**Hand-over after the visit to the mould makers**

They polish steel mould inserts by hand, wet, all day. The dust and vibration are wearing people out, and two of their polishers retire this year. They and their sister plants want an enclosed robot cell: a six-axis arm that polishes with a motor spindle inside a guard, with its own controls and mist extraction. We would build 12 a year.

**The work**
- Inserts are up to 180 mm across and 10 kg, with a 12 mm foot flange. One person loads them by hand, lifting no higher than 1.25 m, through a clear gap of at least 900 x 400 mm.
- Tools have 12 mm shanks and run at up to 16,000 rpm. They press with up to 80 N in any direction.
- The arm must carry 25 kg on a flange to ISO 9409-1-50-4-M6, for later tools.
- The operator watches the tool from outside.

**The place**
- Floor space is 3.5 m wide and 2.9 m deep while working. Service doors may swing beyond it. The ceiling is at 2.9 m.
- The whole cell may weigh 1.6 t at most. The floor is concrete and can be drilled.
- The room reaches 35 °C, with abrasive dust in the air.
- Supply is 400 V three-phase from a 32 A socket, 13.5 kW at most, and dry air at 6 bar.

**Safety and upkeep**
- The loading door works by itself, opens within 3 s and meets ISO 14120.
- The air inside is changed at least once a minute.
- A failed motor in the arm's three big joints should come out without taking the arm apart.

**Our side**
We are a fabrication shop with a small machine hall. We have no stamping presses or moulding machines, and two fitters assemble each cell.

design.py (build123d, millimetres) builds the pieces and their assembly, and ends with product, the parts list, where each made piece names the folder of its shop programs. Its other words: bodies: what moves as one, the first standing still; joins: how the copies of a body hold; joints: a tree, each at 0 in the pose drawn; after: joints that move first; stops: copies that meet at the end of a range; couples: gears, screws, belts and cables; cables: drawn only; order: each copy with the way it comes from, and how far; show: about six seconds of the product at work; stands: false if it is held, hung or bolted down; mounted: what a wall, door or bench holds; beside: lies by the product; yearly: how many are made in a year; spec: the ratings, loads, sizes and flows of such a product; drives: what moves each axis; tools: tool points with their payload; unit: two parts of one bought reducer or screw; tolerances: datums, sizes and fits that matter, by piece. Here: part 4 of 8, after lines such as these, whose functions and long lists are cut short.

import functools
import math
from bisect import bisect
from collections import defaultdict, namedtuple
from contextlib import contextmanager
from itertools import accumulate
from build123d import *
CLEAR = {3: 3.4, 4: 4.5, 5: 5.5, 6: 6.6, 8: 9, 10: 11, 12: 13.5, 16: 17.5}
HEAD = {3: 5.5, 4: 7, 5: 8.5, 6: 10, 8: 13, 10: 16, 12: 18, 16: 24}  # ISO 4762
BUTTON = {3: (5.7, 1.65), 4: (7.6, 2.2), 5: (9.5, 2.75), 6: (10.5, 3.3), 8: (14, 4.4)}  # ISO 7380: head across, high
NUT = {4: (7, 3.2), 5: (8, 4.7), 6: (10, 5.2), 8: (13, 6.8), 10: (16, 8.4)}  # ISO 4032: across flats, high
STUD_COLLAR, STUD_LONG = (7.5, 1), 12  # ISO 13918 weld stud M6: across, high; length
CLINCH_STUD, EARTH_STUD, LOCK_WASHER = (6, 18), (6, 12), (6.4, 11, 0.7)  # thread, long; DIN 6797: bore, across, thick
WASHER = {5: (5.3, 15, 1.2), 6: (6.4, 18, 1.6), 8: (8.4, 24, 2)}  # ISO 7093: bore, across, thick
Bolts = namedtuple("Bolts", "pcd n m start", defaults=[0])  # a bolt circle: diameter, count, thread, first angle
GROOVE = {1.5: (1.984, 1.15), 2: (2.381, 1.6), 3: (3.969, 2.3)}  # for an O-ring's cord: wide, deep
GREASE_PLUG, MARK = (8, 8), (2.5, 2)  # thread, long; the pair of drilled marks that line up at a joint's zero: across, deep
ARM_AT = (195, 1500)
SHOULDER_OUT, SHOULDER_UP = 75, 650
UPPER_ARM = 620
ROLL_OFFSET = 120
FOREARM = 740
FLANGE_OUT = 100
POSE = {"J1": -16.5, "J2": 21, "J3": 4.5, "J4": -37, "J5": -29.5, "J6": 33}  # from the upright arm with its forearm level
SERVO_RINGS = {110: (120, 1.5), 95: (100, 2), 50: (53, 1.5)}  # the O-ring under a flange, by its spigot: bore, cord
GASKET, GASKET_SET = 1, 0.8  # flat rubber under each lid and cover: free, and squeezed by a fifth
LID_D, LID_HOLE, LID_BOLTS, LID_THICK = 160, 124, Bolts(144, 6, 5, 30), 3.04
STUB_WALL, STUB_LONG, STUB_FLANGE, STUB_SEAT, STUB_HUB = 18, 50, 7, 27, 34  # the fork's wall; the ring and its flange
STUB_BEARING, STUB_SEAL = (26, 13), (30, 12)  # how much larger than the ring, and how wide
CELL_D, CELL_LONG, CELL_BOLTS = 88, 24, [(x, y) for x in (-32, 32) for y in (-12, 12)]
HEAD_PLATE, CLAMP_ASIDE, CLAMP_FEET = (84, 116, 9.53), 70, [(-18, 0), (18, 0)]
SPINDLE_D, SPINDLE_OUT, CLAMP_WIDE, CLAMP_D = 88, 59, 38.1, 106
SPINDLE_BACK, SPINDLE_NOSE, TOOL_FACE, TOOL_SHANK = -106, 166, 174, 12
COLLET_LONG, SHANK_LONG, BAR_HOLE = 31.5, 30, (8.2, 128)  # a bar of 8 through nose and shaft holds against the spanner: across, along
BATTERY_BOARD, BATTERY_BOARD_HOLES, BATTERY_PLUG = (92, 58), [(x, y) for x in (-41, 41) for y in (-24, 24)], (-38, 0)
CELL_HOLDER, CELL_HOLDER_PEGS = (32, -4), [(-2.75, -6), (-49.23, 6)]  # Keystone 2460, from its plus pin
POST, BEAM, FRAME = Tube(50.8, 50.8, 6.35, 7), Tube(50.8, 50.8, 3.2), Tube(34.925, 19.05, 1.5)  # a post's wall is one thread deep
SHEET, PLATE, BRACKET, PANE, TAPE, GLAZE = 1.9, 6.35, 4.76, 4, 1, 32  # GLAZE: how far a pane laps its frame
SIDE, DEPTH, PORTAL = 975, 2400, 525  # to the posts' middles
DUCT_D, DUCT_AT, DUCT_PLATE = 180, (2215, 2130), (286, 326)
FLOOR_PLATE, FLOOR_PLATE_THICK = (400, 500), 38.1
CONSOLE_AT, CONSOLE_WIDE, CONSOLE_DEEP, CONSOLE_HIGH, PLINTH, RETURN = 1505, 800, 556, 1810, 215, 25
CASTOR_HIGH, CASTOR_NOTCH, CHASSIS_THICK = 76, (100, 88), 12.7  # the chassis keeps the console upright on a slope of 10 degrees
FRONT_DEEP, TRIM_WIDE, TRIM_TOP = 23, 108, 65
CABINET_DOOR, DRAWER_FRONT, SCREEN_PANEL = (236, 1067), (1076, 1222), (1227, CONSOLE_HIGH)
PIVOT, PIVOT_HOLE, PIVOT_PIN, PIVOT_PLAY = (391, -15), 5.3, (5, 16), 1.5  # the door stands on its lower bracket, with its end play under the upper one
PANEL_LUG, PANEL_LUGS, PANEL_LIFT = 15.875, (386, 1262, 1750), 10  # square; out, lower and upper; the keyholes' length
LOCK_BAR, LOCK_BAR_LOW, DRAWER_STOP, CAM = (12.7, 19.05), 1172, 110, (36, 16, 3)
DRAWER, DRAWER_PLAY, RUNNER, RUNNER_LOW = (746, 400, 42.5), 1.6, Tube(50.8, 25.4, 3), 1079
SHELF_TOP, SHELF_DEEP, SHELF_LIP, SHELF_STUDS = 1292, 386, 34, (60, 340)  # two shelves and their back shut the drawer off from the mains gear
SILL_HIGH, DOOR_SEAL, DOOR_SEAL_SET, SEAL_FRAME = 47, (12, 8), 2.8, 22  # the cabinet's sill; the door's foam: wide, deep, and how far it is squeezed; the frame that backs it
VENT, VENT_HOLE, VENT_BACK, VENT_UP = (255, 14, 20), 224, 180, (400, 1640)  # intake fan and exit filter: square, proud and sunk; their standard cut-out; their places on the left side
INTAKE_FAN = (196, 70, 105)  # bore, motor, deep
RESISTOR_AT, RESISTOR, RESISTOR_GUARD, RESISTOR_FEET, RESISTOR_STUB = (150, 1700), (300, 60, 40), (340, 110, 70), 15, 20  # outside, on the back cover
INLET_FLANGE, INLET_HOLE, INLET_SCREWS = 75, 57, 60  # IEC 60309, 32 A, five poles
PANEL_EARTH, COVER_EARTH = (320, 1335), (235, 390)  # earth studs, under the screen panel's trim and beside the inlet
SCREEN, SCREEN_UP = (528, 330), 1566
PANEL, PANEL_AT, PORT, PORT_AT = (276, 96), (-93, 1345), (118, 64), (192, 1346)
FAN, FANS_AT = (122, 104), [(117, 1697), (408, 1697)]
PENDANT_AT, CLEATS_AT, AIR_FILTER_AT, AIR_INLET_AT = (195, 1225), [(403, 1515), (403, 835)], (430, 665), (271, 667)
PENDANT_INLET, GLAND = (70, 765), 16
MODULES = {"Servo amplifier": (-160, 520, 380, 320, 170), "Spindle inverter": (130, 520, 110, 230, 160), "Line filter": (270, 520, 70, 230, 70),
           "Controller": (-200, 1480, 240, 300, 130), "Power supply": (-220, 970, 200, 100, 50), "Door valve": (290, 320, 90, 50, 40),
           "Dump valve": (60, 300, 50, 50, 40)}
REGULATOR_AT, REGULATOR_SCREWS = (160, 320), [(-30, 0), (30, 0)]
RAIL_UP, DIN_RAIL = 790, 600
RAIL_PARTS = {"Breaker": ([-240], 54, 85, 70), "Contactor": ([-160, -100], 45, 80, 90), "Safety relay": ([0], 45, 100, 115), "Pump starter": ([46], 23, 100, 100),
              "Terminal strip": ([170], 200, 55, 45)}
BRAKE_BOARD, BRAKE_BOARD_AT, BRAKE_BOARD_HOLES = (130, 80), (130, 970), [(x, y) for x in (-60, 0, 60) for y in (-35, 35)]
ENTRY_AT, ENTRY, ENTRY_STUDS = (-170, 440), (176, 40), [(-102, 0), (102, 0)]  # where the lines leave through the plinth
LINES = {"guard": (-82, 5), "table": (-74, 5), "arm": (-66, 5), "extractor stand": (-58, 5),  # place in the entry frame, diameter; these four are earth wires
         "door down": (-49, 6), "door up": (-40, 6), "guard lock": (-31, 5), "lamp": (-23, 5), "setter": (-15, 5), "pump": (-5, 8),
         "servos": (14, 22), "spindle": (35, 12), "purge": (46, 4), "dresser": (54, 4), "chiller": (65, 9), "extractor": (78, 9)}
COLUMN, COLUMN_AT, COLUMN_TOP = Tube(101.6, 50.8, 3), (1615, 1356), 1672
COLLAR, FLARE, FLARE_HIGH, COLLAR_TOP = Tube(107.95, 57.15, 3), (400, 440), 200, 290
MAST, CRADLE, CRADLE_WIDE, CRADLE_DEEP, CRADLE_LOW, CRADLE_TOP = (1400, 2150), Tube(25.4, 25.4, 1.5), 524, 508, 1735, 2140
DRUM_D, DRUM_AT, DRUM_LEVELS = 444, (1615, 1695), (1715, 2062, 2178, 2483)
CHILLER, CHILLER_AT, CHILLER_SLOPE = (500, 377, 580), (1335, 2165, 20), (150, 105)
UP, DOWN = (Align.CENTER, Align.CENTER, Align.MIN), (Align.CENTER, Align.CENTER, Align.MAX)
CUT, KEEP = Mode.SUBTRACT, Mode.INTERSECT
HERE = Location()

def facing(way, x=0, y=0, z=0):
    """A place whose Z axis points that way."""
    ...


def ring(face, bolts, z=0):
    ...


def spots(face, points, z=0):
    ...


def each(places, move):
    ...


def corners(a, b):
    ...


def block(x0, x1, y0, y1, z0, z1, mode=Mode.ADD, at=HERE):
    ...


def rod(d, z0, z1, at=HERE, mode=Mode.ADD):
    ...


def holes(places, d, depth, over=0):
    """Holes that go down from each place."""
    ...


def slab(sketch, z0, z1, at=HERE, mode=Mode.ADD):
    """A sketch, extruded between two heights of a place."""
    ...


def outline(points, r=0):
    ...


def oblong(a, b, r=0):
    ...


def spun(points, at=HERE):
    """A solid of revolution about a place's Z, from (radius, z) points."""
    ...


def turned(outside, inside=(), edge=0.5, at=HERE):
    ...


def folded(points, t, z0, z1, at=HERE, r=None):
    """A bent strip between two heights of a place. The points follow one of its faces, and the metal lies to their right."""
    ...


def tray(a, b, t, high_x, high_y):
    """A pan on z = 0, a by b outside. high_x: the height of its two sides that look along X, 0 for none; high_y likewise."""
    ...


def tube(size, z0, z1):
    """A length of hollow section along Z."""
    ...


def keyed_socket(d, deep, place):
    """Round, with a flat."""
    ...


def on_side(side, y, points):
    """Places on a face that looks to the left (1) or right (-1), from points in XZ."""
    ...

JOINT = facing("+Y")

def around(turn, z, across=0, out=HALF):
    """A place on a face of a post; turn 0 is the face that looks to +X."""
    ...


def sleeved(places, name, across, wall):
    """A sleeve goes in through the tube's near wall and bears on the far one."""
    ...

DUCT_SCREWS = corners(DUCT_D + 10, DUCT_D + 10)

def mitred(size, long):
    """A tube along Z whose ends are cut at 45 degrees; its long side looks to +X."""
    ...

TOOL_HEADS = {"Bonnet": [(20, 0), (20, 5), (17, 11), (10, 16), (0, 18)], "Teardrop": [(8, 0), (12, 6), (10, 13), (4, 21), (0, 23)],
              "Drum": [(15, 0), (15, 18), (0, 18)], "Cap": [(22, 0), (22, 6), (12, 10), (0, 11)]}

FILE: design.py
def make_tool(shape):
    with BuildPart() as tool:
        add(spun([(0, -SHANK_LONG), (TOOL_SHANK / 2, -SHANK_LONG), (TOOL_SHANK / 2, 0), *TOOL_HEADS[shape]]))
    return tool.part


def make_dresser():
    with BuildPart() as dresser:
        rod(10, -9, 0)
        turned([(70, 0, 18), (46, 18, 50)], edge=2)
        turned([(40, -30, 30)], edge=4, at=facing("+X", z=62))
    return dresser.part


# ---------------------------------------------------------------- console
WALL = CONSOLE_WIDE / 2
SIDE_HIGH = CONSOLE_HIGH - PLINTH
BACK_SCREWS = [(side * (WALL - 16), z) for side in (-1, 1) for z in (PLINTH + 60, 1012, CONSOLE_HIGH - 60)]
CASTORS = [(x, CONSOLE_DEEP / 2 + y) for x, y in corners(CONSOLE_WIDE - 84, CONSOLE_DEEP - 76)]
ROOF_PLUGS = corners(CONSOLE_WIDE - 110, CONSOLE_DEEP - 70)


def make_plinth():
    """Upside down: its top is z = 0, and -Y the rear."""
    a, b = CONSOLE_WIDE, CONSOLE_DEEP
    with BuildPart() as plinth:
        tray(a, b, SHEET, PLINTH - 10, PLINTH - 10)
        for x, y in corners(a, b):
            block(x - CASTOR_NOTCH[0], x + CASTOR_NOTCH[0], y - CASTOR_NOTCH[1], y + CASTOR_NOTCH[1], PLINTH - CASTOR_HIGH, PLINTH, CUT)
        slab(Pos(ENTRY_AT[0], b / 2 - ENTRY_AT[1]) * oblong(*ENTRY, 6), 0, SHEET, mode=CUT)
        holes(spots(Pos(ENTRY_AT[0], b / 2 - ENTRY_AT[1]), ENTRY_STUDS, SHEET), CLINCH_STUD[0], SHEET)
        slab(Pos(ENTRY_AT[0], PLINTH - 10) * oblong(200, 100, 20), -5, 1, facing("-Y", y=-b / 2), CUT)
    return plinth.part


def make_chassis():
    """It carries the castors, inside the plinth."""
    middle = Pos(0, -CONSOLE_DEEP / 2, CHASSIS_THICK)
    with BuildPart() as plate:
        slab(oblong(CONSOLE_WIDE - 2 * SHEET, CONSOLE_DEEP - 2 * SHEET, 3), 0, CHASSIS_THICK)
        slab(oblong(200, 90, 20), -CHASSIS_THICK, 0, middle * Pos(*ENTRY_AT), CUT)
        holes(spots(middle, CASTORS), 12, CHASSIS_THICK)
    return plate.part


def make_entry_frame():
    """With a split grommet that grips each line."""
    with BuildPart() as frame:
        slab(oblong(ENTRY[0] + 50, ENTRY[1] + 20, 6), 0, 7)
        holes(spots(HERE, ENTRY_STUDS, 7), 8, 7)
        for x, d in LINES.values():
            holes([Pos(x, 0, 7)], d + 0.4, 7)
    return frame.part


def make_castor():
    """Standing on its lowered foot; its swivel and wheel are drawn fast"""
    with BuildPart() as castor:
        rod(12, 0, 14)
        turned([(50, -CASTOR_HIGH, 12 - CASTOR_HIGH), (30, 12 - CASTOR_HIGH, -50), (66, -50, 0)], edge=2)
        slab(Pos(0, 4) * oblong(68, 74, 16), 14 - CASTOR_HIGH, -12)
        rod(44, -11, 11, facing("+X", 0, 22, 24 - CASTOR_HIGH))
        block(-16, 16, -36, -28, -36, -22, CUT)
    return castor.part


FAN_SCREWS, PAIR = corners(FAN[0] - 18, FAN[1] - 18), [(0, -14), (0, 14)]
PENDANT_SCREWS = [(0, -40), (0, 110)]
(INTAKE_AT, EXIT_AT), VENT_SCREWS = [(VENT_BACK, up) for up in VENT_UP], corners(VENT_HOLE + 16, VENT_HOLE + 16)
INTAKE_SOCKET = facing("+Y", 0, INTAKE_FAN[0] / 2 + 12, 20 - INTAKE_FAN[2])


def on_wall(side, y, z):
    """A place on the outside of the console's side, with X along the floor and Y up."""
    return Pos(side * WALL, y, z) * Rot(0, 0, side * 90) * Rot(90, 0, 0)


def side_panel(side):
    to_piece = (on_wall(side, CONSOLE_DEEP / 2, PLINTH + SIDE_HIGH / 2) * Rot(0, 180, 0)).inverse()
    with BuildPart() as panel:
        tray(CONSOLE_DEEP, SIDE_HIGH, SHEET, RETURN, RETURN)
        out, *levels = PANEL_LUGS
        lower, upper = [to_piece * place for place in on_side(-1, 0, [(side * out, z) for z in levels])]
        holes([lower, upper], CLEAR[6], SHEET)
        block(-CLEAR[6] / 2, CLEAR[6] / 2, 0, PANEL_LIFT, -SHEET, 0, CUT, upper)  # the screen panel hangs in this keyhole
        holes([upper * Pos(0, PANEL_LIFT)], HEAD[6] + 1, SHEET)
        holes([to_piece * place for place in on_side(1, CONSOLE_DEEP, [(x, z) for x, z in BACK_SCREWS if x * side > 0])], CLINCH_STUD[0], SHEET)
        if side < 0:  # the door's cam passes this notch
            slab(Pos(9, 0) * oblong(36, CAM[1] + 6, 4), -SHEET, 0, to_piece * facing("-Y", DOOR_LOCK_AT[0], 0, DOOR_LOCK_AT[1]), CUT)
        if side > 0:
            for at in FANS_AT:
                holes([to_piece * on_wall(1, *at)], 86, SHEET)
            fixed = [(at, FAN_SCREWS) for at in FANS_AT] + [(at, PAIR) for at in (*CLEATS_AT, AIR_FILTER_AT)] + [(PENDANT_AT, PENDANT_SCREWS)]
            holes([to_piece * place for at, points in fixed for place in spots(on_wall(1, *at), points)], CLEAR[4], SHEET)
            holes([to_piece * on_wall(1, *at) for at in (AIR_INLET_AT, PENDANT_INLET)], GLAND, SHEET)
        else:  # the cooling air comes in low, and leaves high
            for at in (INTAKE_AT, EXIT_AT):
                slab(oblong(VENT_HOLE, VENT_HOLE, 3), -SHEET, 0, to_piece * on_wall(-1, *at), CUT)
                holes([to_piece * place for place in spots(on_wall(-1, *at), VENT_SCREWS)], CLEAR[4], SHEET)
    return panel.part


def make_left_side():
    return side_panel(-1)


def make_right_side():
    return side_panel(1)


MOUTH = WALL - RETURN - 0.2  # half the width between the sides' returns
SHELF_FRONT = 2 * SHEET + 0.5  # where a shelf widens, behind the returns


def make_cabinet_sill():
    """It stands on z = 0, with its face at y = 0."""
    with BuildPart() as sill:
        folded([(SHEET, SILL_HIGH), (SHEET, SHEET), (RETURN, SHEET)], SHEET, -MOUTH, MOUTH, Rot(0, 0, 90) * facing("-Y"))
    return sill.part


def shelf(points, way):
    """Its upper face is z = 0; its rear lip points up (way 1) or down, and takes the studs."""
    with BuildPart() as plate:
        folded(points, SHEET, SHEET - WALL, WALL - SHEET, Rot(0, 0, 90) * facing("-Y"))
        for side in (-1, 1):
            block(side * MOUTH, side * WALL, -FRONT_DEEP, SHELF_FRONT, -SHELF_LIP, 1, CUT)
            block(side * (WALL - 6), side * WALL, SHELF_DEEP - 2 * SHEET - 0.5, SHELF_DEEP, -SHELF_LIP, SHELF_LIP, CUT)
        holes(on_side(1, SHELF_DEEP, [(side * x, way * SHELF_LIP / 2) for side in (-1, 1) for x in SHELF_STUDS]), CLINCH_STUD[0], SHEET)
    return plate.part


def make_lower_shelf():
    """The door's seal lies on its front lip."""
    return shelf([(SHELF_DEEP - SHEET, -SHELF_LIP), (SHELF_DEEP - SHEET, -SHEET), (SHEET, -SHEET), (SHEET, -SHELF_LIP)], -1)


def make_upper_shelf():
    return shelf([(3 - FRONT_DEEP, 0), (SHELF_DEEP - SHEET, 0), (SHELF_DEEP - SHEET, SHELF_LIP)], 1)


def shelf_studs(side):
    """In XZ."""
    return [(side * x, z) for x in SHELF_STUDS for z in (RUNNER_LOW - SHELF_LIP / 2, SHELF_TOP + SHELF_LIP / 2)]


def make_shelf_back():
    """One half, which passes between the sides' returns; the middle of its inner edge is the origin."""
    high = SHELF_TOP - RUNNER_LOW + SHELF_LIP
    with BuildPart() as plate:
        slab(Pos((WALL - SHEET) / 2, 0) * oblong(WALL - SHEET - 1, high + SHELF_LIP - 6, 3), 0, SHEET)
        holes(spots(HERE, [(x, side * high / 2) for x in SHELF_STUDS for side in (-1, 1)], SHEET), CLEAR[8], SHEET)
    return plate.part


def make_exit_filter():
    """Its frame stands in the side's cut-out, and its louvres unclip to change the mat; the mat is left out"""
    wide, proud, sunk_by = VENT
    with BuildPart() as grille:
        slab(oblong(wide, wide, 4), 0, proud)
        slab(oblong(VENT_HOLE - 1, VENT_HOLE - 1, 4), -sunk_by, 0)
        slab(oblong(VENT_HOLE - 7, VENT_HOLE - 7, 2), -sunk_by, proud - 3, mode=CUT)
        with Locations((0, 0, proud)):
            with GridLocations(70, 12, 3, 17):
                Box(66, 8, 8, mode=CUT)
        backed(VENT_SCREWS)
    return grille.part


def make_intake_fan():
    """The exit filter's frame, with a fan and its finger guard behind it; the mat and the blades are left out"""
    (bore, motor, deep), sunk_by = INTAKE_FAN, VENT[2]
    with BuildPart() as fan:
        add(make_exit_filter())
        slab(oblong(VENT_HOLE - 1, VENT_HOLE - 1, 4), -sunk_by - 3, -sunk_by)
        rod(bore + 6, -deep, -sunk_by)
        block(-15, 15, -12, 12, -14, 0, at=INTAKE_SOCKET)
        rod(bore, 3 - deep, -sunk_by, mode=CUT)
        for inner in range(motor, bore, 21):
            add(spun([(inner / 2, -deep), (inner / 2 + 8, -deep), (inner / 2 + 8, 3 - deep), (inner / 2, 3 - deep)]), mode=CUT)
        for turn in (45, 135):
            block(-bore / 2, bore / 2, -3, 3, -deep, 3 - deep, at=Rot(0, 0, turn))
        rod(motor, -deep, -2 * sunk_by)
        keyed_socket(10, 6, INTAKE_SOCKET)
    return fan.part


def make_console_roof():
    with BuildPart() as roof:
        tray(CONSOLE_WIDE - 2 * RETURN, CONSOLE_DEEP, SHEET, 0, RETURN)
        holes(spots(HERE, ROOF_PLUGS, SHEET), 16, SHEET)
    return roof.part


def make_roof_plug():
    with BuildPart() as plug:
        add(spun([(0, -7), (7.4, -7), (8.4, -SHEET - 0.8), (8.4, -SHEET), (7.9, -SHEET), (7.9, 0), (11, 0), (10, 2.5), (0, 3.5)]))
        rod(13.5, -7, 0, mode=CUT)
    return plug.part


def on_front(x, z):
    """A place on the face of the console's doors, with Y up."""
    return facing("-Y", x, -FRONT_DEEP, z)


def front_frame(levels):
    """Where a front pan lies: its face is z = 0."""
    return on_front(0, sum(levels) / 2) * Rot(0, 180, 0)


SCREEN_SCREWS = [(x, y) for x in (-SCREEN[0] / 2 + 10, 0, SCREEN[0] / 2 - 10) for y in (-SCREEN[1] / 2 + 10, SCREEN[1] / 2 - 10)]
PANEL_SCREWS, PORT_SCREWS = corners(PANEL[0] - 16, PANEL[1] - 16), [(-50, 0), (50, 0)]
DOOR_LOCK_AT, DOOR_LOCK_SCREWS = (-382, 932), [(0, -50), (0, 50)]
DRAWER_LOCK_UP, DRAWER_GRIP_UP, GRIP_SCREWS = 1147, 1200, [(-250, 0), (250, 0)]
FRONT_WIDE = CONSOLE_WIDE - 2 * SHEET
SPINDLE_WAY, CAM_PLAY, CAM_RAMP = 14, 0.6, (6, 2.2)  # for a lock's spindle; behind a cam's keeper; its lead-in, wide and high
DOOR_SPINDLE, DRAWER_SPINDLE = FRONT_DEEP + 2 * SHEET + CAM_PLAY, FRONT_DEEP + SHEET + LOCK_BAR[0] + CAM_PLAY


def lock_section(play=0):
    """M19 with two flats, so that the barrel can't turn."""
    with BuildSketch(mode=Mode.PRIVATE) as barrel:
        Circle((19 + play) / 2)
        Rectangle(16 + play, 22, mode=KEEP)
    return barrel.sketch


def make_screen_panel():
    to_piece = front_frame(SCREEN_PANEL).inverse()
    with BuildPart() as panel:
        tray(FRONT_WIDE, SCREEN_PANEL[1] - SCREEN_PANEL[0], SHEET, FRONT_DEEP, FRONT_DEEP)
        for at, size, points in (((0, SCREEN_UP), SCREEN, SCREEN_SCREWS), (PANEL_AT, PANEL, PANEL_SCREWS), (PORT_AT, PORT, PORT_SCREWS)):
            slab(oblong(size[0] - 36, size[1] - 36, 3), -SHEET, 0, to_piece * on_front(*at), CUT)
            holes([to_piece * place for place in spots(on_front(*at), points)], CLEAR[5], SHEET)
        holes([to_piece * on_front(*PANEL_EARTH)], EARTH_STUD[0], SHEET)
    return panel.part


def make_panel_lug():
    with BuildPart() as lug:
        block(-PANEL_LUG / 2, PANEL_LUG / 2, -PANEL_LUG / 2, PANEL_LUG / 2, SHEET - FRONT_DEEP, 0)
        holes([HERE], 6, FRONT_DEEP)
    return lug.part


def make_lock_bar():
    """The drawer's cam catches behind it."""
    with BuildPart() as bar:
        block(6 - WALL, WALL - 6, 0, LOCK_BAR[0], 0, LOCK_BAR[1])
    return bar.part


def make_drawer_front():
    to_piece = front_frame(DRAWER_FRONT).inverse()
    with BuildPart() as panel:
        tray(FRONT_WIDE, DRAWER_FRONT[1] - DRAWER_FRONT[0], SHEET, FRONT_DEEP, FRONT_DEEP)
        slab(lock_section(0.2), -SHEET, 0, to_piece * on_front(0, DRAWER_LOCK_UP), CUT)
        holes([to_piece * place for place in spots(on_front(0, DRAWER_GRIP_UP), GRIP_SCREWS)], CLEAR[4], SHEET)
    return panel.part


def make_cabinet_door():
    to_piece = front_frame(CABINET_DOOR).inverse()
    with BuildPart() as door:
        tray(FRONT_WIDE, CABINET_DOOR[1] - CABINET_DOOR[0], SHEET, FRONT_DEEP - 3, FRONT_DEEP - 3)
        holes([to_piece * place for place in spots(on_front(*DOOR_LOCK_AT), DOOR_LOCK_SCREWS)], CLEAR[4], SHEET)
        holes([to_piece * on_front(*DOOR_LOCK_AT)], SPINDLE_WAY, SHEET)
        holes([to_piece * Pos(*PIVOT, CABINET_DOOR[1])], PIVOT_HOLE, CABINET_DOOR[1] - CABINET_DOOR[0])
    return door.part


DOOR_INSIDE = (FRONT_WIDE - 2 * SHEET, CABINET_DOOR[1] - CABINET_DOOR[0] - 2 * SHEET)
SPINDLE_IN_DOOR = Pos(DOOR_LOCK_AT[0], DOOR_LOCK_AT[1] - sum(CABINET_DOOR) / 2)


def make_seal_frame():
    """Seam-welded inside the door's flanges; the foam lies on z = 0."""
    a, b = DOOR_INSIDE
    with BuildPart() as frame:
        slab(oblong(a, b, 1), 0, SHEET)
        slab(oblong(a - 2 * SEAL_FRAME, b - 2 * SEAL_FRAME, 3), 0, SHEET, mode=CUT)
        slab(SPINDLE_IN_DOOR * Pos(SEAL_FRAME, 0) * oblong(2 * SEAL_FRAME + SPINDLE_WAY, SPINDLE_WAY, 6), 0, SHEET, mode=CUT)
        for _, y in DOOR_LOCK_SCREWS:  # the handle's screws pass here
            slab(SPINDLE_IN_DOOR * Pos(SEAL_FRAME, y) * oblong(2 * SEAL_FRAME + 9, 9, 4), 0, SHEET, mode=CUT)
    return frame.part


def make_door_seal():
    """On its frame, z = 0, before the cabinet squeezes it; it passes outside the lock's spindle."""
    (wide, deep), (a, b) = DOOR_SEAL, DOOR_INSIDE
    with BuildPart() as foam:
        slab(oblong(a, b), -deep, 0)
        slab(oblong(a - 2 * wide, b - 2 * wide), -deep, 0, mode=CUT)
        rod(SPINDLE_WAY + 2, -deep, 0, SPINDLE_IN_DOOR, CUT)
    return foam.part


def make_pivot_bracket():
    with BuildPart() as bracket:
        slab(outline([(-16, -PIVOT[1]), (-16, 0), (-8, -7), (7, -7), (13, 0), (13, 12 - PIVOT[1]), (WALL - PIVOT[0], 12 - PIVOT[1]), (WALL - PIVOT[0], -PIVOT[1])]), 0, BRACKET)
        holes([Pos(0, 0, BRACKET)], PIVOT_HOLE, BRACKET)
    return bracket.part


def make_pivot_pin():
    d, long = PIVOT_PIN
    with BuildPart() as pin:
        turned([(d, -long, 0), (8, 0, 2)])
    return pin.part


def make_door_buffer():
    with BuildPart() as buffer:
        add(spun([(0, -3), (4.2, -3), (5, 0), (0, 0)]))
    return buffer.part


def trim_strip(high):
    """The right-hand strip, which wraps the corner of its door: the door's face is y = 0."""
    folded([(FRONT_WIDE / 2 - TRIM_WIDE, 0), (FRONT_WIDE / 2, 0), (FRONT_WIDE / 2, FRONT_DEEP - 4)], SHEET, -high / 2, high / 2, r=2 * SHEET)


def make_trim(levels):
    with BuildPart() as strip:
        trim_strip(levels[1] - levels[0])
    return strip.part

def make_lock_trim():
    with BuildPart() as strip:
        add(make_trim(CABINET_DOOR))
        lock = facing("-Y", -DOOR_LOCK_AT[0], -SHEET, sum(CABINET_DOOR) / 2 - DOOR_LOCK_AT[1])
        holes(spots(lock, DOOR_LOCK_SCREWS), CLEAR[4], SHEET)
        holes([lock], SPINDLE_WAY, SHEET)
    return strip.part


def make_right_screen_trim():
    high, edge = SCREEN_PANEL[1] - SCREEN_PANEL[0], FRONT_WIDE / 2
    with BuildPart() as strip:
        trim_strip(high)
        with BuildSketch(Plane.XZ):
            with BuildLine():
                ThreePointArc((edge - TRIM_WIDE, -high / 2), (edge - TRIM_TOP - 11, 0), (edge - TRIM_TOP, high / 2))
                Polyline((edge - TRIM_TOP, high / 2), (edge - TRIM_WIDE - 5, high / 2), (edge - TRIM_WIDE - 5, -high / 2), (edge - TRIM_WIDE, -high / 2))
            make_face()
        extrude(amount=5, both=True, mode=CUT)
    return strip.part


def make_left_screen_trim():
    with BuildPart() as strip:
        add(mirror(make_right_screen_trim(), Plane.YZ, mode=Mode.PRIVATE))
    return strip.part


def make_drawer():
    with BuildPart() as drawer:
        tray(*DRAWER[:2], SHEET, DRAWER[2], DRAWER[2])
    return drawer.part


RUNNER_OUT, STOP_IN, RUNNER_AT = DRAWER[0] / 2 + DRAWER_PLAY + RUNNER.wall, 15, SHELF_DEEP / 2 - 1
DRAWER_OUT = DRAWER[1] - FRONT_DEEP - DRAWER_STOP - NUT[6][0] / 2


def drawer_runner(side):
    """A channel along Z, with the middle of its back at the origin; a screw and nut in its upper flange stop the drawer."""
    half = RUNNER_AT - SHEET
    with BuildPart() as runner:
        block(-RUNNER.w / 2, RUNNER.w / 2, 0, RUNNER.h, -half, half)
        block(RUNNER.wall - RUNNER.w / 2, RUNNER.w / 2 - RUNNER.wall, RUNNER.wall, RUNNER.h, -half, half, CUT)
        holes([facing("+X" if side > 0 else "-X", side * RUNNER.w / 2, STOP_IN, RUNNER_AT - DRAWER_STOP)], CLEAR[6], RUNNER.wall)
    return runner.part


def make_left_runner():
    return drawer_runner(-1)


def make_right_runner():
    return drawer_runner(1)


def on_back(x, z):
    """A place on the inner face of the backplate, with Y up."""
    return facing("-Y", x, CONSOLE_DEEP, z)


def module_screws(name):
    _, _, a, b, _ = MODULES[name]
    return corners(a - 20, b + 16) if a * b > 20000 else [(-a / 2 - 8, 0), (a / 2 + 8, 0)]


BACK_THICK, BACK_DEEP, BACK_STANDOFF, STANDOFF = 7.94, 24.5, 15, 10
DIN_SCREWS = [(-DIN_RAIL / 2 + 12, 0), (-50, 0), (DIN_RAIL / 2 - 12, 0)]
MAIN_SWITCH_AT, MAINS_INLET_AT = (345, 1440), (345, 390)
BACK_UNITS = {"Main switch": (MAIN_SWITCH_AT, 40, [(0, -27), (0, 27)]), "Mains inlet": (MAINS_INLET_AT, INLET_HOLE, corners(INLET_SCREWS, INLET_SCREWS)),  # place, hole, screws
              "Braking resistor": (RESISTOR_AT, RESISTOR_STUB + 1, corners(RESISTOR_GUARD[0] - 20, RESISTOR_GUARD[1] - 20))}


def make_backplate():
    with BuildPart() as plate:
        slab(Pos(0, PLINTH + SIDE_HIGH / 2) * oblong(CONSOLE_WIDE - 10, SIDE_HIGH - 10, 3), -BACK_THICK, 0)
        holes(spots(HERE, BACK_SCREWS), CLEAR[8], BACK_THICK)  # wide, for the welded cabinet's error
        holes(spots(Pos(*REGULATOR_AT), REGULATOR_SCREWS), 5, BACK_THICK)
        holes([place for name, (x, z, *_) in MODULES.items() for place in spots(Pos(x, z), module_screws(name))] + spots(Pos(0, RAIL_UP), DIN_SCREWS), 5, BACK_THICK)
        holes(spots(Pos(*BRAKE_BOARD_AT), BRAKE_BOARD_HOLES), 3, BACK_THICK)
        holes(spots(HERE, [at for at, *_ in BACK_UNITS.values()]), 64, BACK_THICK)
    return plate.part


def make_back_cover():
    """Its face is z = 0, and +Y is up."""
    middle = PLINTH + SIDE_HIGH / 2
    with BuildPart() as cover:
        tray(CONSOLE_WIDE, SIDE_HIGH, SHEET, BACK_DEEP - 0.5, BACK_DEEP - 0.5)
        holes(spots(Pos(0, -middle, SHEET), BACK_SCREWS), CLEAR[6], SHEET)
        holes(spots(Pos(0, -middle, SHEET), [COVER_EARTH]), EARTH_STUD[0], SHEET)
        for (x, z), d, points in BACK_UNITS.values():
            holes([Pos(x, z - middle, SHEET)], d, SHEET)
            holes(spots(Pos(x, z - middle, SHEET), points), CLEAR[4], SHEET)
    return cover.part


def make_standoff(m, long, thread):
    """Male and female, with the thread toward -Z; without one, it is tapped through."""
    with BuildPart() as post:
        with BuildSketch():
            RegularPolygon(HEAD[m] / 2, 6, major_radius=False)
        extrude(amount=long)
        if thread:
            rod(m, -thread, 0)
        holes([Pos(0, 0, long)], m, 2.5 * m)
    return post.part


def backed(points, depth=8):
    """Threads in the back of a unit that is screwed on from inside; in plastics they are brass inserts."""
    holes(spots(facing("-Z"), [(x, -y) for x, y in points]), 4, depth)


def make_panel_pc():
    with BuildPart() as screen:
        slab(oblong(*SCREEN, 4), 0, 8)
        slab(oblong(SCREEN[0] - 38, SCREEN[1] - 38, 4), -70, 0)
        block(-239.5, 239.5, -131.5, 127.5, 7, 8, CUT)
        backed(SCREEN_SCREWS, 6.7)
    return screen.part


def make_display():
    with BuildPart() as glass:
        block(-238, 238, -130, 126, 7, 7.8)
    return glass.part


PANEL_KEYS = {"Blue key": (-59, 21), "Green key": (-20, 21), "Red key": (13, 21), "White key": (48, 21)}
STOP_AT = (103, 0)


def make_operator_panel():
    with BuildPart() as panel:
        slab(oblong(*PANEL, 2), 0, 7)
        slab(oblong(PANEL[0] - 38, PANEL[1] - 38, 4), -55, 0)
        turned([(30, 7, 12), (22, 12, 20)], edge=1.5, at=Pos(-108, 0))  # key switch
        block(-109.5, -106.5, -9, 9, 20, 34)
        slab(Pos(-39, -19) * oblong(48, 30, 12), 7, 11)  # hour meter
        block(-53, -25, -24, -14, 10, 11, CUT)
        holes(spots(HERE, PANEL_KEYS.values(), 7), 12, 11)
        holes([Pos(*STOP_AT, 7)], 22, 20)
        backed(PANEL_SCREWS, 6.7)
    return panel.part


def make_panel_key():
    with BuildPart() as key:
        slab(oblong(24, 19, 2), 0, 8)
        rod(12, -10, 0)
    return key.part


def make_stop_collar():
    with BuildPart() as collar:
        rod(62, 0, 1)
        rod(22.5, 0, 1, mode=CUT)
    return collar.part


def make_stop_button(d, stem=0):
    with BuildPart() as button:
        add(spun([(0, 0), (0.36 * d, 0), (0.36 * d, 0.35 * d), (d / 2, 0.4 * d), (d / 2, 0.6 * d), (0.35 * d, 0.72 * d), (0, 0.76 * d)]))
        if stem:
            rod(22, -stem, 0)
    return button.part


def make_service_port():
    with BuildPart() as port:
        slab(oblong(*PORT, 4), 0, 9)
        rod(22, 3, 9, Pos(4 - PORT[0] / 2, 0))
        slab(oblong(PORT[0] - 38, PORT[1] - 38, 4), -25, 0)
        backed(PORT_SCREWS)
    return port.part


def make_drawer_grip():
    with BuildPart() as grip:
        slab(outline([(0, -20), (8, -20), (8, 8), (14, 8), (14, -6), (17, -6), (17, 20), (0, 20)]), -286, 286, Rot(0, -90, 0))
        backed(GRIP_SCREWS, 7)
    return grip.part


def make_drawer_lock():
    with BuildPart() as lock:
        turned([(26, 0, 4)], edge=1)
        slab(lock_section(), 1 - DRAWER_SPINDLE, 0)
        rod(12.1, -DRAWER_SPINDLE, 4, mode=CUT)
    return lock.part


def lock_spindle(long, top):
    """With a square end for the cam."""
    rod(12, -long, top)
    block(-4, 4, -4, 4, 0.2 - long - CAM[2], -long)
    holes([facing("-Z", z=0.2 - long - CAM[2])], 5, 12)


def make_lock_plug():
    with BuildPart() as plug:
        lock_spindle(DRAWER_SPINDLE, 4)
        block(-0.8, 0.8, -5, 5, -14, 4, CUT)
    return plug.part


def make_lock_cam():
    """It points to +Y; the ramps on its blade draw the door onto its seal."""
    long, wide, thick = CAM
    run, rise = CAM_RAMP
    with BuildPart() as cam:
        slab(Pos(0, (long - wide / 2) / 2) * oblong(wide, long + wide / 2, 6), -thick, 0)
        for side in (-1, 1):
            slab(outline([(side * (wide / 2 - run), 0), (side * wide / 2, -rise), (side * wide / 2, 0)][::side]), -long, -wide / 2, facing("-Y"), CUT)
        block(-4, 4, -4, 4, -thick, 0, CUT)
    return cam.part


def make_barrel_nut():
    with BuildPart() as nut:
        with BuildSketch():
            RegularPolygon(11.5, 6, major_radius=False)
            Circle(9.5, mode=CUT)
        extrude(amount=4)
    return nut.part


def make_swing_handle():
    with BuildPart() as handle:
        slab(oblong(32, 140, 6), 0, 12)
        rod(12.1, 0, 12, mode=CUT)
        backed(DOOR_LOCK_SCREWS)
    return handle.part


def make_handle_lever():
    with BuildPart() as lever:
        slab(Pos(0, 8) * oblong(20, 110, 4), 12, 17)
        lock_spindle(DOOR_SPINDLE, 12)
        holes([Pos(0, -20, 17)], 12, 1)  # key way
    return lever.part


def make_filter_fan():
    with BuildPart() as fan:
        slab(oblong(*FAN, 3), 0, 16)
        rod(84, -32, 0)
        rod(76, -32, 11, mode=CUT)
        rod(34, -30, 12)
        for x in (-30, 0, 30):
            for y in range(-35, 36, 14):
                block(x - 13, x + 13, y - 5, y + 5, 10, 16, CUT)
        backed(FAN_SCREWS)
    return fan.part


def make_pendant_holder():
    with BuildPart() as holder:
        slab(Pos(0, 35) * oblong(90, 200, 6), 0, 22)
        block(-15, 15, 60, 120, 22, 26.2)  # the pendant hangs on this tee
        block(-25, 25, 60, 120, 26.2, 31)
        backed(PENDANT_SCREWS)
    return holder.part


def make_pendant():
    with BuildPart() as pendant:
        slab(outline([(-62, -185), (48, -185), (58, -20), (92, 5), (98, 180), (-92, 180), (-92, 5), (-72, -20)], 14), 22, 72)
        fillet(pendant.faces().sort_by(Axis.Z)[-1].edges(), 7)
        slab(Pos(-82, -85) * oblong(26, 140, 10), 14, 52)  # hand strap
        slab(Pos(-76, 162) * oblong(50, 48, 12), 10, 76)  # bumpers
        for x in (-55, 41):
            slab(Pos(x, -178) * oblong(26, 36, 9), 26, 75)
        block(-50, 30, 145, 182, 64, 72, CUT)
        block(-15.2, 15.2, 0, 120, 22, 26, CUT)
        block(-25.2, 25.2, 0, 120, 26, 31.2, CUT)
        block(-25.2, 25.2, -5, 58, 22, 31.2, CUT)
        rod(20, 0, 22, facing("-Y", -40, -185, 45))
    return pendant.part


def make_pendant_screen():
    with BuildPart() as glass:
        block(-76, 66, 18, 128, 72, 73)
    return glass.part


def make_pendant_keys():
    with BuildPart() as keys:
        block(-62, 45, -150, 10, 72, 73)
        with Locations((-8.5, -70, 73)):
            with GridLocations(15, 15.5, 7, 10):
                Box(12, 12, 1.5, align=UP)
    return keys.part


def make_cleat():
    """Its horn points to +Y."""
    with BuildPart() as cleat:
        slab(oblong(22, 44, 6), 0, 9)
        rod(14, 9, 46)
        slab(Pos(0, 22) * oblong(24, 62, 11), 46, 50)
        backed(PAIR)
    return cleat.part


def make_air_filter():
    stem = facing("+Y", -20, 0, 65)
    with BuildPart() as unit:
        block(-32, 40, -35, 35, 0, 9)
        block(-24, 24, -40, -10, 9, 40)
        slab(oblong(60, 60, 10), -20, 20, stem)
        slab(oblong(74, 70, 8), -46, -20, stem)
        turned([(12, -186, -162), (20, -162, -152), (56, -152, -46)], edge=3, at=stem)
        rod(16, 0, 44, facing("-X", -20, 0, 65))
        backed(PAIR)
    return unit.part


def make_gland():
    with BuildPart() as gland:
        turned([(GLAND, -8, 0), (18, 0, 16)], [(8, -8, 16)], 0.8)
        with BuildSketch():
            RegularPolygon(9.5, 6, major_radius=False)
            Circle(4, mode=CUT)
        extrude(amount=5.5)
    return gland.part


def make_gland_nut():
    with BuildPart() as nut:
        with BuildSketch():
            RegularPolygon(11, 6, major_radius=False)
            Circle(GLAND / 2, mode=CUT)
        extrude(amount=5)
    return nut.part


def make_main_switch():
    with BuildPart() as switch:
        slab(oblong(66, 66, 6), 0, 12)
        rod(50, 12, 26)
        slab(oblong(14, 74, 6), 26, 44)
        rod(38, -60, 0)
        backed(BACK_UNITS["Main switch"][2])
    return switch.part


def make_mains_inlet():
    with BuildPart() as inlet:
        slab(oblong(INLET_FLANGE, INLET_FLANGE, 6), 0, 10)
        turned([(70, 10, 56)], [(63.5, 10, 56)])
        for pin in ring(HERE, Bolts(30, 5, 0, 90)):
            rod(6, 10, 52, pin)
        rod(INLET_HOLE - 2, -30, 0)
        backed(BACK_UNITS["Mains inlet"][2])
    return inlet.part


def make_braking_resistor():
    """A sealed element in a slotted guard, on feet that leave air behind it; its socket stands in through the back cover, behind a sealing collar."""
    (a, b, deep), (long, high, thick), screws = RESISTOR_GUARD, RESISTOR, BACK_UNITS["Braking resistor"][2]
    guard = Pos(0, 0, RESISTOR_FEET)
    with BuildPart() as resistor:
        slab(oblong(a, b, 3), 0, deep, guard)
        slab(oblong(a - 2, b - 2, 2), 1, deep - 1, guard, CUT)
        with Locations(guard * Pos(0, 0, deep / 2)):
            with GridLocations(10, 0, long // 10, 1):
                Box(6, b, deep - 20, mode=CUT)
        slab(oblong(long, high, 3), (deep - thick) / 2, (deep + thick) / 2, guard)
        for foot in spots(HERE, screws):
            rod(12, 0, RESISTOR_FEET, foot)
        rod(RESISTOR_STUB + 12, 0, RESISTOR_FEET + (deep - thick) / 2)
        rod(RESISTOR_STUB, -30, 0)
        keyed_socket(14, 6, facing("-Z", z=-30))
        backed(screws)
    return resistor.part


def make_module(name):
    """A unit for the backplate, with its feet, cooling slots and a row of block connectors."""
    _, _, a, b, deep = MODULES[name]
    with BuildPart() as unit:
        slab(oblong(a, b, 3), 0, deep)
        block(*((-a / 2, a / 2, -b / 2 - 16, b / 2 + 16) if a * b > 20000 else (-a / 2 - 16, a / 2 + 16, -12, 12)), 0, 2)
        holes(spots(HERE, module_screws(name), 2), CLEAR[5], 2)
        count = max(int(a / 55), 1)
        with Locations((0, 14 - b / 2, deep)):
            with GridLocations(a / count, 0, count, 1):
                Box(0.7 * a / count, 14, 10, align=UP)
        with Locations((0, b / 4, deep)):
            with GridLocations(14, 0, int(a / 18), 1):
                Box(4, b / 3, 4, mode=CUT)
    return unit.part


def make_regulator():
    """With its locked knob and its gauge."""
    with BuildPart() as unit:
        block(-38, 38, -12, 12, 0, 2)
        slab(oblong(44, 44, 4), 0, 40)
        rod(28, 0, 52, facing("+Y", z=20))
        rod(20, 40, 48, Pos(0, 10))
        holes(spots(HERE, REGULATOR_SCREWS, 2), CLEAR[5], 2)
    return unit.part


def make_din_rail():
    """EN 60715, 35 x 7.5."""
    with BuildPart() as rail:
        slab(outline([(0, -13.5), (6.5, -13.5), (6.5, -17.5), (7.5, -17.5), (7.5, -12.5), (1, -12.5), (1, 12.5), (7.5, 12.5), (7.5, 17.5), (6.5, 17.5), (6.5, 13.5), (0, 13.5)]), -DIN_RAIL / 2, DIN_RAIL / 2, Rot(0, -90, 0))
        holes(spots(HERE, DIN_SCREWS, 1), CLEAR[5], 1)
    return rail.part


def make_rail_part(name):
    _, a, b, deep = RAIL_PARTS[name]
    with BuildPart() as unit:
        block(-a / 2, a / 2, -b / 2, b / 2, 4, 0.7 * deep)
        block(-a / 2, a / 2, -22, 22, 4, deep)
        block(-a / 2, a / 2, -17.5, 17.5, 6.5, 7.5, CUT)
        block(-a / 2, a / 2, -17, 17, 4, 6.5, CUT)
        holes(spots(HERE, [(x, y) for x in range(9 - a // 2, a // 2, 18) for y in (4 - b / 2, b / 2 - 4)], 0.7 * deep), 4.5, 6)
    return unit.part


def board(size, points):
    with BuildPart() as bare:
        slab(oblong(*size, 2), 0, 1.6)
        holes(spots(HERE, points, 1.6), 3.2, 1.6)
    return bare.part


def make_brake_board():
    return board(BRAKE_BOARD, BRAKE_BOARD_HOLES)


def make_battery_board():
    with BuildPart() as bare:
        add(board(BATTERY_BOARD, BATTERY_BOARD_HOLES))
        holes(spots(Pos(*CELL_HOLDER), CELL_HOLDER_PEGS, 1.6), 2.64, 1.6)
    return bare.part


# ---------------------------------------------------------------- extractor on its stand, and chiller
FLARE_FRONT = -COLLAR.h / 2
FLARE_RUN = (FLARE[0] - COLLAR.w) / 2
FLARE_RISE = FLARE_HIGH - PLATE
ISOLATOR_UP, ISOLATOR_SCREWS = 1530, [(0, -76), (0, 76)]
FLARE_ANCHORS = [(-90, 310), (90, 310), (0, 110)]


def make_flare_base():
    with BuildPart() as plate:
        slab(Pos(0, FLARE_FRONT + FLARE[1] / 2 - 4) * oblong(FLARE[0] + 8, FLARE[1] + 8, 3), 0, PLATE)
        holes(spots(HERE, FLARE_ANCHORS, PLATE), CLEAR[12], PLATE)
    return plate.part


def make_flare_front():
    with BuildPart() as plate:
        slab(outline([(-FLARE[0] / 2, 0), (FLARE[0] / 2, 0), (COLLAR.w / 2, FLARE_RISE), (-COLLAR.w / 2, FLARE_RISE)]), 0, LID_THICK)
    return plate.part


def make_flare_side():
    """Its lower edge is y = 0, its front edge x = 0."""
    slope = math.hypot(FLARE_RUN, FLARE_RISE)
    with BuildPart() as plate:
        slab(outline([(0, 0), (FLARE[1] - 4, 0), (COLLAR.h, slope), (0, slope)]), 0, LID_THICK)
    return plate.part


def make_flare_back():
    slope = math.hypot(FLARE[1] - 4 - COLLAR.h, FLARE_RISE)
    with BuildPart() as plate:
        slab(outline([(-FLARE[0] / 2, 0), (FLARE[0] / 2, 0), (COLLAR.w / 2, slope), (-COLLAR.w / 2, slope)]), 0, LID_THICK)
        up = slope / (FLARE[1] - 4 - COLLAR.h)
        holes([Pos(x, (FLARE_FRONT + FLARE[1] - 4 - y) * up, LID_THICK) for x, y in FLARE_ANCHORS], 38, LID_THICK)  # a socket reaches the anchors through these
    return plate.part


def make_collar():
    with BuildPart() as collar:
        tube(COLLAR, PLATE, COLLAR_TOP)
    return collar.part


def make_column():
    with BuildPart() as column:
        tube(COLUMN, PLATE, COLUMN_TOP)
    return column.part


def make_isolator_pad():
    with BuildPart() as pad:
        block(-38.1, 38.1, -95, 95, 0, PLATE)
        holes(spots(HERE, ISOLATOR_SCREWS, PLATE), 5, PLATE)
    return pad.part


def make_mast():
    with BuildPart() as mast:
        tube(BEAM, *MAST)
    return mast.part


def make_cradle_upright():
    with BuildPart() as bar:
        tube(CRADLE, CRADLE_LOW, CRADLE_TOP)
    return bar.part


def make_cradle_bar():
    with BuildPart() as bar:
        tube(CRADLE, CRADLE.w - CRADLE_WIDE / 2, CRADLE_WIDE / 2 - CRADLE.w)
        holes(on_side(1, CRADLE.h / 2, [(0, 100)]), 4, CRADLE.wall)  # vent
    return bar.part


CRADLE_BACK = COLUMN_AT[1] + COLUMN.h / 2 + POST.h + CRADLE.h
DRUM_SCREWS = [(side * (CRADLE_WIDE - CRADLE.w) / 2, y) for side in (-1, 1) for y in (-25, 25)]
BRACE_LONG = 240


def make_cradle_arm():
    with BuildPart() as bar:
        tube(CRADLE, 0, CRADLE_DEEP)
        sleeved(on_side(-1, CRADLE.h / 2, [(0, DRUM_AT[1] - CRADLE_BACK + y) for _, y in DRUM_SCREWS[:2]]), "Cradle sleeve", CRADLE.h, CRADLE.wall)
    return bar.part


def make_cradle_brace():
    with BuildPart() as brace:
        mitred(CRADLE, BRACE_LONG)
        holes([around(180, 0, out=CRADLE.w / 2)], 4, CRADLE.wall)  # vent
    return brace.part


def make_cradle_stop():
    with BuildPart() as stop:
        block(-66, CRADLE.w / 2, 0, 19.05, -CRADLE.h, 63.5)
    return stop.part


LATCHES = [Rot(0, 0, angle) * facing("+X", DRUM_D / 2, 0, DRUM_LEVELS[1]) for angle in (-135, -45, 45, 135)]  # X points down from the seam


def make_extractor_bowl():
    low, seam, _, _ = DRUM_LEVELS
    drain, bend = Rot(0, 0, 25) * Pos(DRUM_D / 2 + 6, 0), seam - 18
    with BuildPart() as bowl:
        rod(DRUM_D, low, seam)
        fillet(bowl.edges().sort_by(Axis.Z)[0], 10)
        offset(amount=-1.5, openings=bowl.faces().sort_by(Axis.Z)[-1])
        rod(DUCT_D - 8, low - 30, low)
        rod(DUCT_D - 11, low - 30, low + 2, mode=CUT)
        for latch in LATCHES:  # bail, foot, lever and pin
            slab(oblong(54, 24, 6), 6, 9, latch)
            slab(oblong(48, 18, 3), 6, 9, latch, CUT)
            block(6, 40, -12, 12, -1, 3, at=latch)
            slab(outline([(8, -8), (52, -5), (52, 5), (8, 8)], 2), 3, 13, latch)
            rod(5, -14, 14, latch * facing("+Y", 18, 0, 7.5))
        rod(14, seam - 60, bend, drain)
        add(drain * Solid.revolve(Face(Wire.make_circle(7, Plane.XY.offset(bend))), 90, Axis((-9, 0, bend), (0, -1, 0))))
    return bowl.part


def make_extractor_head():
    _, seam, deck, _ = DRUM_LEVELS
    with BuildPart() as head:
        turned([(DRUM_D, seam, deck)], [(DRUM_D - 3, seam, deck - 2), (60, deck - 2, deck)], 0.4)
        for side in (-1, 1):
            block(side * (DRUM_D / 2 - 1), side * CRADLE_WIDE / 2, -38, 38, CRADLE_TOP, CRADLE_TOP + 5)
        holes(spots(HERE, DRUM_SCREWS, CRADLE_TOP + 5), CLEAR[6], 5)
        for latch in LATCHES:  # their hooks
            block(-24, -12, -5, 5, -1, 11, at=latch)
    return head.part


def make_extractor_motor():
    """With its perforated impeller drum."""
    low, seam, deck, _ = DRUM_LEVELS
    with BuildPart() as motor:
        turned([(330, low + 40, seam - 20), (24, seam - 20, deck), (170, deck, deck + 220)], edge=3)
        rod(326, low + 40, seam - 24, mode=CUT)
    return motor.part


def make_after_filter():
    _, _, deck, top = DRUM_LEVELS
    with BuildPart() as cartridge:
        turned([(DRUM_D, deck + 30, top - 33)], [(DRUM_D - 120, deck + 30, top - 33)])
    return cartridge.part


def make_filter_ring():
    with BuildPart() as band:
        turned([(DRUM_D + 10, 0, 30)], [(DRUM_D - 120, 0, 30)], 1)
    return band.part


def make_filter_lid():
    with BuildPart() as lid:
        turned([(DRUM_D + 12, 0, 33)], edge=1.5)
    return lid.part


DUCT_RISER, DUCT_BEND = 1230, 180


def make_duct():
    start, riser = Vector(*DRUM_AT, DRUM_LEVELS[0]), Vector(DUCT_RISER, DUCT_AT[0], DUCT_AT[1] - DUCT_BEND)
    a, b = Vector(start.X, start.Y, 1648), Vector(riser.X, riser.Y, 1648)
    level = riser + Vector(-DUCT_BEND, 0, DUCT_BEND)
    with BuildPart() as duct:
        with BuildLine():
            Line(start, a)
            ThreePointArc(a, (a + b) / 2 - Vector(0, 0, (b - a).length / 2), b)
            Line(b, riser)
            TangentArc(riser, level, tangent=(0, 0, 1))
            Line(level, (SIDE - FRAME.h / 2 - TAPE + SHEET + 3, level.Y, level.Z))
        with BuildSketch(Plane(start)):
            Circle(DUCT_D / 2)
            Circle(DUCT_D / 2 - 4, mode=CUT)
        sweep()
    return duct.part


def make_duct_flange():
    with BuildPart() as flange:
        slab(oblong(DUCT_D + 30, DUCT_D + 30, 8), 0, 3)
        holes([Pos(0, 0, 3)], DUCT_D - 10, 3)
        holes(spots(HERE, DUCT_SCREWS, 3), CLEAR[6], 3)
    return flange.part


def make_isolator():
    with BuildPart() as box:
        slab(oblong(136, 205, 6), PLATE, 52)
        holes(spots(HERE, ISOLATOR_SCREWS, PLATE + 6), CLEAR[5], 6)
        holes(spots(HERE, ISOLATOR_SCREWS, PLATE + 6), BUTTON[5][0] + 1, 0, 52)
        rod(24, 0, 24, facing("-Y", 0, -102, 26))
    return box.part


def make_isolator_lid():
    with BuildPart() as lid:
        slab(oblong(136, 205, 6), 52, 92)
        add(Solid.make_loft([Pos(0, 0, z) * oblong(136 - inset, 205 - inset, 6).face().outer_wire() for z, inset in ((92, 0), (116, 36))], ruled=True))
        holes(spots(HERE, ISOLATOR_SCREWS, 116), HEAD[5] + 1, 64)
    return lid.part


def make_isolator_knob():
    with BuildPart() as knob:
        turned([(60, 116, 140)], edge=5)
    return knob.part


CHILLER_TILT = math.degrees(math.atan2(CHILLER_SLOPE[1], CHILLER_SLOPE[0]))
CHILLER_PANEL = Pos(CHILLER[0] - CHILLER_SLOPE[0] / 2, 0, CHILLER[2] - CHILLER_SLOPE[1] / 2) * Rot(0, CHILLER_TILT, 0)
GRILLE_HIGH = 297


def make_chiller_case():
    long, wide, high = CHILLER
    side = lambda t: outline([(t, t), (long - t, t), (long - t, high - CHILLER_SLOPE[1] - t), (long - CHILLER_SLOPE[0] - t, high - t), (t, high - t)])
    with BuildPart() as case:
        slab(side(0), -wide / 2, wide / 2, facing("-Y"))
        fillet(case.edges().filter_by(lambda edge: edge.center().X < long - CHILLER_SLOPE[0] - 1 and edge.center().Z > 1), 8)
        slab(side(8), 8 - wide / 2, wide / 2 - 8, facing("-Y"), CUT)
        block(long - 9, long, 30 - wide / 2, wide / 2 - 30, 25, GRILLE_HIGH - 20, CUT)
        for x in (105, 278):  # grips
            for y in (-wide / 2, wide / 2):
                slab(Pos(x, 515) * oblong(120, 30, 5), -6, 6, facing("-Y", y=y), CUT)
        block(long - 6, long, -90, -40, 330, 455, CUT)  # the level gauge's window, and its tube
        rod(14, 330, 455, Pos(long - 8, -65))
        for x, y in corners(long - 100, wide - 80):
            rod(44, -CHILLER_AT[2], 0, Pos(long / 2 + x, y))
        for y in (-60, 60):  # G1/2 ports
            rod(21, 0, 18, facing("-X", 0, y, 200))
    return case.part


def make_chiller_works():
    """Condenser, compressor, pump and tank."""
    with BuildPart() as works:
        block(30, 480, -170, 170, 8, 12)
        block(430, 480, -160, 160, 12, 290)
        turned([(120, 12, 250)], edge=20, at=Pos(300, 80))
        turned([(100, 0, 170)], edge=6, at=facing("+X", 60, -80, 60))
        block(60, 90, -100, -60, 12, 340)
        block(60, 340, -150, 20, 340, 460)
    return works.part


def make_chiller_grille():
    with BuildPart() as grille:
        slab(Pos(0, GRILLE_HIGH / 2) * oblong(CHILLER[1], GRILLE_HIGH, 4), 0, 6)
        with Locations((0, GRILLE_HIGH / 2, 3)):
            with GridLocations(96, 20.5, 3, 12):
                Box(84, 12, 6, mode=CUT)
    return grille.part


def make_chiller_panel():
    with BuildPart() as panel:
        slab(oblong(math.hypot(*CHILLER_SLOPE), CHILLER[1], 5), 0, 5)
        slab(Pos(0, 85) * oblong(110, 160, 4), 4.3, 5, mode=CUT)
        for x, wide in ((-34, 62), (-12, 48)):  # the two read-outs
            slab(Pos(x, 108) * oblong(16, wide, 1), 3.6, 5, mode=CUT)
        with Locations((31, 90, 4.3)):  # keys
            with GridLocations(20, 30, 2, 4):
                Box(14, 22, 0.7, align=UP)
    return panel.part


def make_chiller_cap():
    with BuildPart() as cap:
        turned([(96, 0, 24)], edge=3)
        holes(ring(HERE, Bolts(100, 18, 0), 24), 8, 24)
        holes(spots(HERE, [(-15, 0), (15, 0)], 24), 22, 4)  # for the fingers
    return cap.part


# ---------------------------------------------------------------- where each copy stands, and the order of assembly
PLACES, BODIES, JOINS, PIECES, EARTHS, MEETS = defaultdict(list), defaultdict(list), [], {}, {}, defaultdict(list)
STEPS, ON = [[]], ["frame"]
ABOVE, BELOW, FRONT, BEHIND, LEFT, RIGHT = [facing(way) for way in ("+Z", "-Z", "-Y", "+Y", "-X", "+X")]
FLIP = facing("-Z")


def point(place, x=0, y=0, z=0):
    return [round(v, 4) for v in (place * Pos(x, y, z)).position]


def heading(place):
    return [round(v, 6) for v in Plane(place).z_dir]


@contextmanager
def on(body):
    """What is put here moves with that body."""
    ON.append(body)
    yield
    ON.pop()

def stand(name, places, body=None):
    """Adds copies of a piece, and gives their names."""
    copies = []
    for place in places if isinstance(places, list) else [places]:
        PLACES[name].append(place)
        copies.append(f"{name}-{len(PLACES[name])}")
    BODIES[body or ON[-1]] += copies
    return copies


def step(copies, travel=0, way=HERE):
    """They come from along way's Z."""
    STEPS[-1].append({"put": list(copies), **({"from": heading(way), "travel": travel} if travel else {})})


def by_way_of(*moves):
    """The last step's way in has further straight moves, from its place outward."""
    last = STEPS[-1][-1]
    last["path"] = [[last["travel"] * v for v in last.pop("from")], *moves]
    del last["travel"]


def join(kind, copies, *others):
    JOINS.extend([copy, other, kind] for copy in copies for other in others)


def put(name, places, travel=0, way=None, **joined):
    """Copies that come in one step, along their own Z or along way; joined: the kind of join and the copies it goes to."""
    copies = stand(name, places)
    step(copies, travel, way or PLACES[name][-1])
    for kind, others in joined.items():
        join(kind, copies, *others)
    return copies


def unit(parts, travel=0, way=None):
    """The parts (name, place, body) of a bought unit."""
    copies = [stand(*part)[0] for part in parts]
    step(copies, travel, way or parts[0][1])
    return copies


@contextmanager
def group(name, travel=0, way=HERE):
    """Built aside, then put as one."""
    STEPS.append([])
    yield
    steps = STEPS.pop()
    STEPS[-1].append({"group": name, "steps": steps})
    step(["@" + name], travel, way)


def fasten(name, standard, places, travel):
    PIECES[name] = {"bought": standard}
    ways = defaultdict(list)
    for place in places:
        ways[tuple(heading(place))].append(place)
    return [copy for alike in ways.values() for copy in put(name, alike, travel)]


def cap_screws(m, length, places, sunk_by=0):
    return fasten(f"Cap screw M{m}x{length}, thread lock", f"ISO4762 M{m}x{length}", places, length + sunk_by + 1)


def button_screws(m, length, places, sunk_by=0, locked=False):
    """Thread lock also seals a thread that goes through, but it cracks polycarbonate and ABS."""
    return fasten(f"Button screw M{m}x{length}" + ", thread lock" * locked, f"ISO7380 M{m}x{length}", places, length + sunk_by + 1)


def set_screw(m, tip):
    """6 long; tip is the place that it presses on."""
    return fasten(f"Set screw M{m}x6, thread lock", f"ISO4026 M{m}x6", [tip * Pos(0, 0, 6)], 18)


def lock_nuts(m, places, travel=12):
    return fasten(f"Lock nut M{m}", f"ISO7040 M{m}", places, travel)


def studs(places, sheet):
    """They stand out of the sheet's face at the places."""
    put("Clinch stud", each(places, Pos(0, 0, -SHEET)), CLINCH_STUD[1] + 2, places[0] * FLIP, press=sheet)


def earth(name, place, sheet, clinched=False):
    """A stud of its own for an earth wire, which leaves along X."""
    if clinched:
        put("Earth stud", place * Pos(0, 0, -SHEET), EARTH_STUD[1] + 2, place * FLIP, press=sheet)
        put("Lock washer", place, 15)
    else:
        put("Weld stud", place, 20, weld=sheet)
    seat = place * Pos(0, 0, LOCK_WASHER[2] if clinched else STUD_COLLAR[1])
    EARTHS[name] = (ON[-1], seat)
    put("Ring terminal", seat, 15)
    put("Lock washer", seat * Pos(0, 0, 1), 15)
    fasten("Nut M6", "ISO4032 M6", [seat * Pos(0, 0, 1 + LOCK_WASHER[2])], 14)


def seal(name, face):
    """Lays a gasket on a face, and gives the place of the cover that squeezes it."""
    put(name, face * Pos(0, 0, (GASKET_SET - GASKET) / 2), 20)
    return face * Pos(0, 0, GASKET_SET)


def washers(m, places, way=None):
    """Gives the places on top of them; along way, they are slid into a gap."""
    name, standard = f"Washer M{m}", f"large washer ISO7093 M{m}"
    if way:
        put(name, places, 20, way)
    else:
        fasten(name, standard, places, 16)
    PIECES[name] = {"bought": standard, "material": "steel", "finish": "zinc steel"}
    return each(places, Pos(0, 0, WASHER[m][2]))


def dowels(d, length, places, *into):
    join("press", fasten(f"Dowel {d}x{length}", f"ISO2338 {d}x{length}", places, length + 8), *into)


def o_ring(size, face, travel=10, way=None):
    """It lies in a groove that goes down from the face."""
    name = "O-ring {}x{}".format(*size)
    PIECES[name] = {"bought": "ORING {}x{}".format(*size), "material": "rubber NBR"}
    put(name, face * Pos(0, 0, -GROOVE[size[1]][1] / 2), travel, way)


def grease_plugs(places):
    for place in places:
        put("Grease plug", place * Pos(0, 0, -0.5), GREASE_PLUG[1] + 2)


# ---------------------------------------------------------------- the arm, from the floor outward
BASE = Pos(*ARM_AT, FLOOR_PLATE_THICK) * Rot(0, 0, -90)
TURRET = BASE * Rot(0, 0, POSE["J1"])
UPPER = TURRET * Pos(SHOULDER_OUT, 0, SHOULDER_UP) * Rot(0, POSE["J2"], 0)
CASING = UPPER * Pos(0, 0, UPPER_ARM) * Rot(0, POSE["J3"], 0)
FORE = CASING * Pos(0, 0, ROLL_OFFSET) * Rot(POSE["J4"], 0, 0)
WRIST = FORE * Pos(FOREARM, 0, 0) * Rot(0, POSE["J5"], 0)
HAND = WRIST * Rot(POSE["J6"], 0, 0) * facing("+X")
TOOL_HEAD = HAND * Pos(0, 0, FLANGE_OUT + CELL_LONG)
CLAMP = TOOL_HEAD * Pos(0, CLAMP_ASIDE, HEAD_PLATE[2])
SPINDLE = CLAMP * facing("+Y", z=SPINDLE_OUT)
SHAFTS = {}  # what turns inside the joints: its body, the body that carries it, and its axis


def shaft(body, place):
    SHAFTS[body] = (ON[-1], place)
    return body


def fit_servo(name, axis, servo, place, length, pinion=None, greased=True, deep=0):
    """A servo is screwed on from behind its flange; pinion: its name, sizes and place on the shaft; deep: how far in it lies."""
    if greased:
        o_ring(SERVO_RINGS[servo.spigot], place * FLIP, 10 + deep)
    parts = [(f"{name} {part}", place) for part in ("stator", "brake", "encoder")] + [(f"{name} rotor", place, shaft(f"{axis} rotor", place))]
    if pinion:
        gear, (*_, hub, _), along = pinion
        with group(f"{axis} servo", servo.reach + 15, place * FLIP):
            unit(parts)
            with on(f"{axis} rotor"):
                put(gear, place * Pos(0, 0, along), servo.reach)
                set_screw(5, place * facing("+Y", 0, servo.shaft / 2, along + hub / 2))
    else:
        unit(parts, servo.reach + 10 + deep, place * FLIP)
    cap_screws(servo.bolts.m, length, ring(place * facing("-Z", z=-servo.flange), servo.bolts), deep)


def fit_bearing(name, place, inner, outer, travel, way=None):
    return unit([(f"{name} inner ring", place, inner), (f"{name} outer ring", place, outer)], travel, way)


def fit_barrel(name, casting, link, parent, end, bolts, length):
    """A link's barrel takes the bearing and its seal from the left, and the motor plate from the right."""
    joint = link * JOINT
    _, outer = fit_bearing(f"{name} bearing", joint * Pos(0, 0, end - STUB_SEAT), parent, ON[-1], STUB_SEAT + 5)
    join("press", [outer], casting)
    put(f"{name} seal", joint * Pos(0, 0, end - STUB_SEAL[1] - 1), 18, press=[casting])
    plate = joint * Pos(0, 0, -end)
    put(f"{name} motor plate", plate, 40, plate * FLIP)
    cap_screws(bolts.m, length, ring(plate * FLIP, bolts, -bolts.m - 0.5), bolts.m)
